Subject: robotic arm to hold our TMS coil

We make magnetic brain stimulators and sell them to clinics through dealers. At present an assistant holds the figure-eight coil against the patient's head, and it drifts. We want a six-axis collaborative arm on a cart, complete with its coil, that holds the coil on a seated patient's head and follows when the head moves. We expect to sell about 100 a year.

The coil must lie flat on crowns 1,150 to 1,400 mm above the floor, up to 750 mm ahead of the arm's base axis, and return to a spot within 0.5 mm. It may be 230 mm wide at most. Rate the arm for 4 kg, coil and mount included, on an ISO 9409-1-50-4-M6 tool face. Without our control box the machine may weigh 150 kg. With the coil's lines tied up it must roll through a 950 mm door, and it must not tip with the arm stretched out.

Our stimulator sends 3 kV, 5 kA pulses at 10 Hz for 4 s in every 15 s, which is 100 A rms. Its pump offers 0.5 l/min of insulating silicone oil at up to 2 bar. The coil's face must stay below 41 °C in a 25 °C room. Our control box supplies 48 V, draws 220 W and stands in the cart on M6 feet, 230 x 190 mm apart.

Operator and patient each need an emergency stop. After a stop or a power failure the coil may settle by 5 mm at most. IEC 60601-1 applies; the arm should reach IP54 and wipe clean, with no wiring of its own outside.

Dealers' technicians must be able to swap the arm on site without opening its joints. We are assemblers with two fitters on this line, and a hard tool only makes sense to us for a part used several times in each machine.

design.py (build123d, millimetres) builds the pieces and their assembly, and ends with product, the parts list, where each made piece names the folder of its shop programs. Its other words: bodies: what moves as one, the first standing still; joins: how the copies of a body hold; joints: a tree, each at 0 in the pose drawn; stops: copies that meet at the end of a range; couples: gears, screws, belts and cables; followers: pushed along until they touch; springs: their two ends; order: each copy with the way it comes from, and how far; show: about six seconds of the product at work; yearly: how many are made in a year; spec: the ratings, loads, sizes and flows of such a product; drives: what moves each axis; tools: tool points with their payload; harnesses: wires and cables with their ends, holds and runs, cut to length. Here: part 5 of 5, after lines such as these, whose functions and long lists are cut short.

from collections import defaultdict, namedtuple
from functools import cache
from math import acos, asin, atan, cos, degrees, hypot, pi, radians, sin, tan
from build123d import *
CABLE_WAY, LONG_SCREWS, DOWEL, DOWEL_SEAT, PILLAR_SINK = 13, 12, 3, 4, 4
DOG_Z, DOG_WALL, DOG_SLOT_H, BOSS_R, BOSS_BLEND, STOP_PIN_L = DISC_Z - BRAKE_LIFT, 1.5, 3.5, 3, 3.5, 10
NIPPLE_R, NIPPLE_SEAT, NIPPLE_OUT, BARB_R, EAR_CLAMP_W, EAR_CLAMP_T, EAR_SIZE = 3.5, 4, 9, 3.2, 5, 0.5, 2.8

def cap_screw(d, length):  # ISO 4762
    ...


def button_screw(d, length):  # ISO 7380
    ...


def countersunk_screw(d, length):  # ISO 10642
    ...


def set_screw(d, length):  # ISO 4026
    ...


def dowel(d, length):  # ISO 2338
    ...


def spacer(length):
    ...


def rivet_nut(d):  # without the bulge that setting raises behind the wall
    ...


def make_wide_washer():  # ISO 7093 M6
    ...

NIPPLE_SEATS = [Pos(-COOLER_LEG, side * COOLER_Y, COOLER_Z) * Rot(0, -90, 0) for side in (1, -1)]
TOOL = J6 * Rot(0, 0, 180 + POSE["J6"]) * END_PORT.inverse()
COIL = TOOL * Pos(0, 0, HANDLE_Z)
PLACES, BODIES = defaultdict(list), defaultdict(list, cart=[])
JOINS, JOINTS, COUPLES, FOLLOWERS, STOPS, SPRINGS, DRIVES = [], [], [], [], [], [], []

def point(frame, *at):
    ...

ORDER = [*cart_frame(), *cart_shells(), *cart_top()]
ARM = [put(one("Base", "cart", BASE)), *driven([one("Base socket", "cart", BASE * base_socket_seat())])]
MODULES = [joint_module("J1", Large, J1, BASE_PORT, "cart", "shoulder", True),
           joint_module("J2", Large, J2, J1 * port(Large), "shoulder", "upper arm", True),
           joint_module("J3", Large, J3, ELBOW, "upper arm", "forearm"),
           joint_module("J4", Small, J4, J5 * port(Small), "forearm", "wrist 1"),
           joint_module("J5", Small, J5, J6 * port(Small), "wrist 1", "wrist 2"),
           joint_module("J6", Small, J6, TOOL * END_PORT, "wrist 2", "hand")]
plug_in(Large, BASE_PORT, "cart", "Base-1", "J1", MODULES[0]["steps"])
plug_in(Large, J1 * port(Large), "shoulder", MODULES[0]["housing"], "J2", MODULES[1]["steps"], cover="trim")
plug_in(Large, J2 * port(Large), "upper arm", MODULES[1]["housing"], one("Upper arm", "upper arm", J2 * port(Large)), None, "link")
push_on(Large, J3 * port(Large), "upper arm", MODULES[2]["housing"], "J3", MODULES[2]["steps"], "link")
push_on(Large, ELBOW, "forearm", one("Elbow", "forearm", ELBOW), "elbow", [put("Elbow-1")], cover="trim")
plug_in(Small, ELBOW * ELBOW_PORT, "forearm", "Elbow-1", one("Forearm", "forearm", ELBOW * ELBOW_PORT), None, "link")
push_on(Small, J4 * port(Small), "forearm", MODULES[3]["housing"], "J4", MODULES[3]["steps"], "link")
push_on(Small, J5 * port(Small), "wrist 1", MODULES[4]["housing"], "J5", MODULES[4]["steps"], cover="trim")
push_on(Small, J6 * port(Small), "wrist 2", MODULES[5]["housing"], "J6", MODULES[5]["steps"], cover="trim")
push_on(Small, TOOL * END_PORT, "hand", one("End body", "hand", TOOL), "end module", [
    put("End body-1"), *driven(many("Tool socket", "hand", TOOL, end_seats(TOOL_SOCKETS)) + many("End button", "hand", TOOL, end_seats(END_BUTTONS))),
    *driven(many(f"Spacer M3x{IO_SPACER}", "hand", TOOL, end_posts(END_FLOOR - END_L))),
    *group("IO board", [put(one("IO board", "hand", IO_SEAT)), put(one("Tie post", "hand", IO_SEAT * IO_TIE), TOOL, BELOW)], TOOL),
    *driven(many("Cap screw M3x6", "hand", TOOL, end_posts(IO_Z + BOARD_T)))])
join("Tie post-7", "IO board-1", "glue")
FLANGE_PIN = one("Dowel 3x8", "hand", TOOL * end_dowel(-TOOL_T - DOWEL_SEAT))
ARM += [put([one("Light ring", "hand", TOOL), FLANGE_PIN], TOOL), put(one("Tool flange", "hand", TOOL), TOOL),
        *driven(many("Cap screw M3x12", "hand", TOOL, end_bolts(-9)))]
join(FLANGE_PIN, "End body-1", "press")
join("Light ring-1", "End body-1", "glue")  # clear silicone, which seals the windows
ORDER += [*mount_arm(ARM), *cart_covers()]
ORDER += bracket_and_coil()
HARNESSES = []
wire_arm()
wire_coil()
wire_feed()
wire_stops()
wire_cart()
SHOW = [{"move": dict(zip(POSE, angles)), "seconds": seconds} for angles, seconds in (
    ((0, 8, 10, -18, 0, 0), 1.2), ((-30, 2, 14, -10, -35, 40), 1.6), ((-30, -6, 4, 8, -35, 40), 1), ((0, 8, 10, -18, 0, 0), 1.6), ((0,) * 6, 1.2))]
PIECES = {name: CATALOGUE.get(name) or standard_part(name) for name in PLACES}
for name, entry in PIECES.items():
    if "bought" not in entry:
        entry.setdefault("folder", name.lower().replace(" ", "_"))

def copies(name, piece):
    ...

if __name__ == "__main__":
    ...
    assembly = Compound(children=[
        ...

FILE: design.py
        *copies("Rivet nut M6", rivet_nut(6)),  # Rivet nut M6
        *copies("Wide washer M6", make_wide_washer()),  # Wide washer M6
        *copies("Button screw M3x6", button_screw(3, 6)),  # Button screw M3x6
        *copies("Button screw M4x8", button_screw(4, 8)),  # Button screw M4x8
        *copies("Button screw M4x12", button_screw(4, 12)),  # Button screw M4x12
        *copies("Button screw M4x16", button_screw(4, 16)),  # Button screw M4x16
        *copies("Cap screw M2x4", cap_screw(2, 4)),  # Cap screw M2x4
        *copies("Cap screw M2.5x6", cap_screw(2.5, 6)),  # Cap screw M2.5x6
        *copies("Cap screw M3x6", cap_screw(3, 6)),  # Cap screw M3x6
        *copies("Cap screw M3x12", cap_screw(3, 12)),  # Cap screw M3x12
        *copies("Cap screw M3x16", cap_screw(3, 16)),  # Cap screw M3x16
        *copies("Cap screw M3x30", cap_screw(3, 30)),  # Cap screw M3x30
        *copies("Cap screw M4x8", cap_screw(4, 8)),  # Cap screw M4x8
        *copies("Cap screw M4x16", cap_screw(4, 16)),  # Cap screw M4x16
        *copies("Cap screw M4x20", cap_screw(4, 20)),  # Cap screw M4x20
        *copies("Cap screw M4x35", cap_screw(4, 35)),  # Cap screw M4x35
        *copies("Cap screw M5x10", cap_screw(5, 10)),  # Cap screw M5x10
        *copies("Cap screw M6x16", cap_screw(6, 16)),  # Cap screw M6x16
        *copies("Cap screw M6x20", cap_screw(6, 20)),  # Cap screw M6x20
        *copies("Cap screw M6x25", cap_screw(6, 25)),  # Cap screw M6x25
        *copies("Cap screw M6x30", cap_screw(6, 30)),  # Cap screw M6x30
        *copies("Cap screw M10x30", cap_screw(10, 30)),  # Cap screw M10x30
        *copies("Countersunk screw M3x8", countersunk_screw(3, 8)),  # Countersunk screw M3x8
        *copies("Countersunk screw M4x12", countersunk_screw(4, 12)),  # Countersunk screw M4x12
        *copies("Countersunk screw M4x16", countersunk_screw(4, 16)),  # Countersunk screw M4x16
        *copies("Set screw M2x3", set_screw(2, 3)),  # Set screw M2x3
        *copies("Stop pin", dowel(DOWEL, STOP_PIN_L)),  # Stop pin
        *copies("Dowel 3x8", dowel(3, 8)),  # Dowel 3x8
        *copies("Dowel 4x6", dowel(4, 6)),  # Dowel 4x6
        *copies("Dowel 6x12", dowel(6, 12)),  # Dowel 6x12
        *copies("Dowel 6x20", dowel(6, 20)),  # Dowel 6x20
        *copies("Spacer M3x6", spacer(6)),  # Spacer M3x6
        *copies("Spacer M3x8", spacer(8)),  # Spacer M3x8
        *copies("Spacer M3x16", spacer(16)),  # Spacer M3x16
        *copies("Spacer M3x20", spacer(20)),  # Spacer M3x20
    ])

product = {
    "name": "Robotic TMS coil positioning arm",
    "yearly": 100,
    "pieces": PIECES,
    "bodies": BODIES,
    "joins": JOINS,
    "joints": JOINTS,
    "stops": STOPS,
    "couples": COUPLES,
    "followers": FOLLOWERS,
    "springs": SPRINGS,
    "drives": DRIVES,
    "order": ORDER,
    "harnesses": HARNESSES,
    "tools": [{"on": "Tool flange-1", "at": point(TOOL, 0, 0, 0), "payload_kg": 4}],  # the arm's rating, of which bracket and coil take 2.5 kg
    "show": SHOW,
    "spec": {"grams": 137000, "volts": 48, "watts": 220, "mates": [["Tool flange-1", "PCD 50"]],
             "flows": [{"of": "silicone oil", "bar": 2, "bore": 1.2, **{mouth: point(COIL * seat, 0, 0, NIPPLE_OUT - 1)
                                                                     for mouth, seat in zip(("in", "out"), NIPPLE_SEATS)}}]},
}
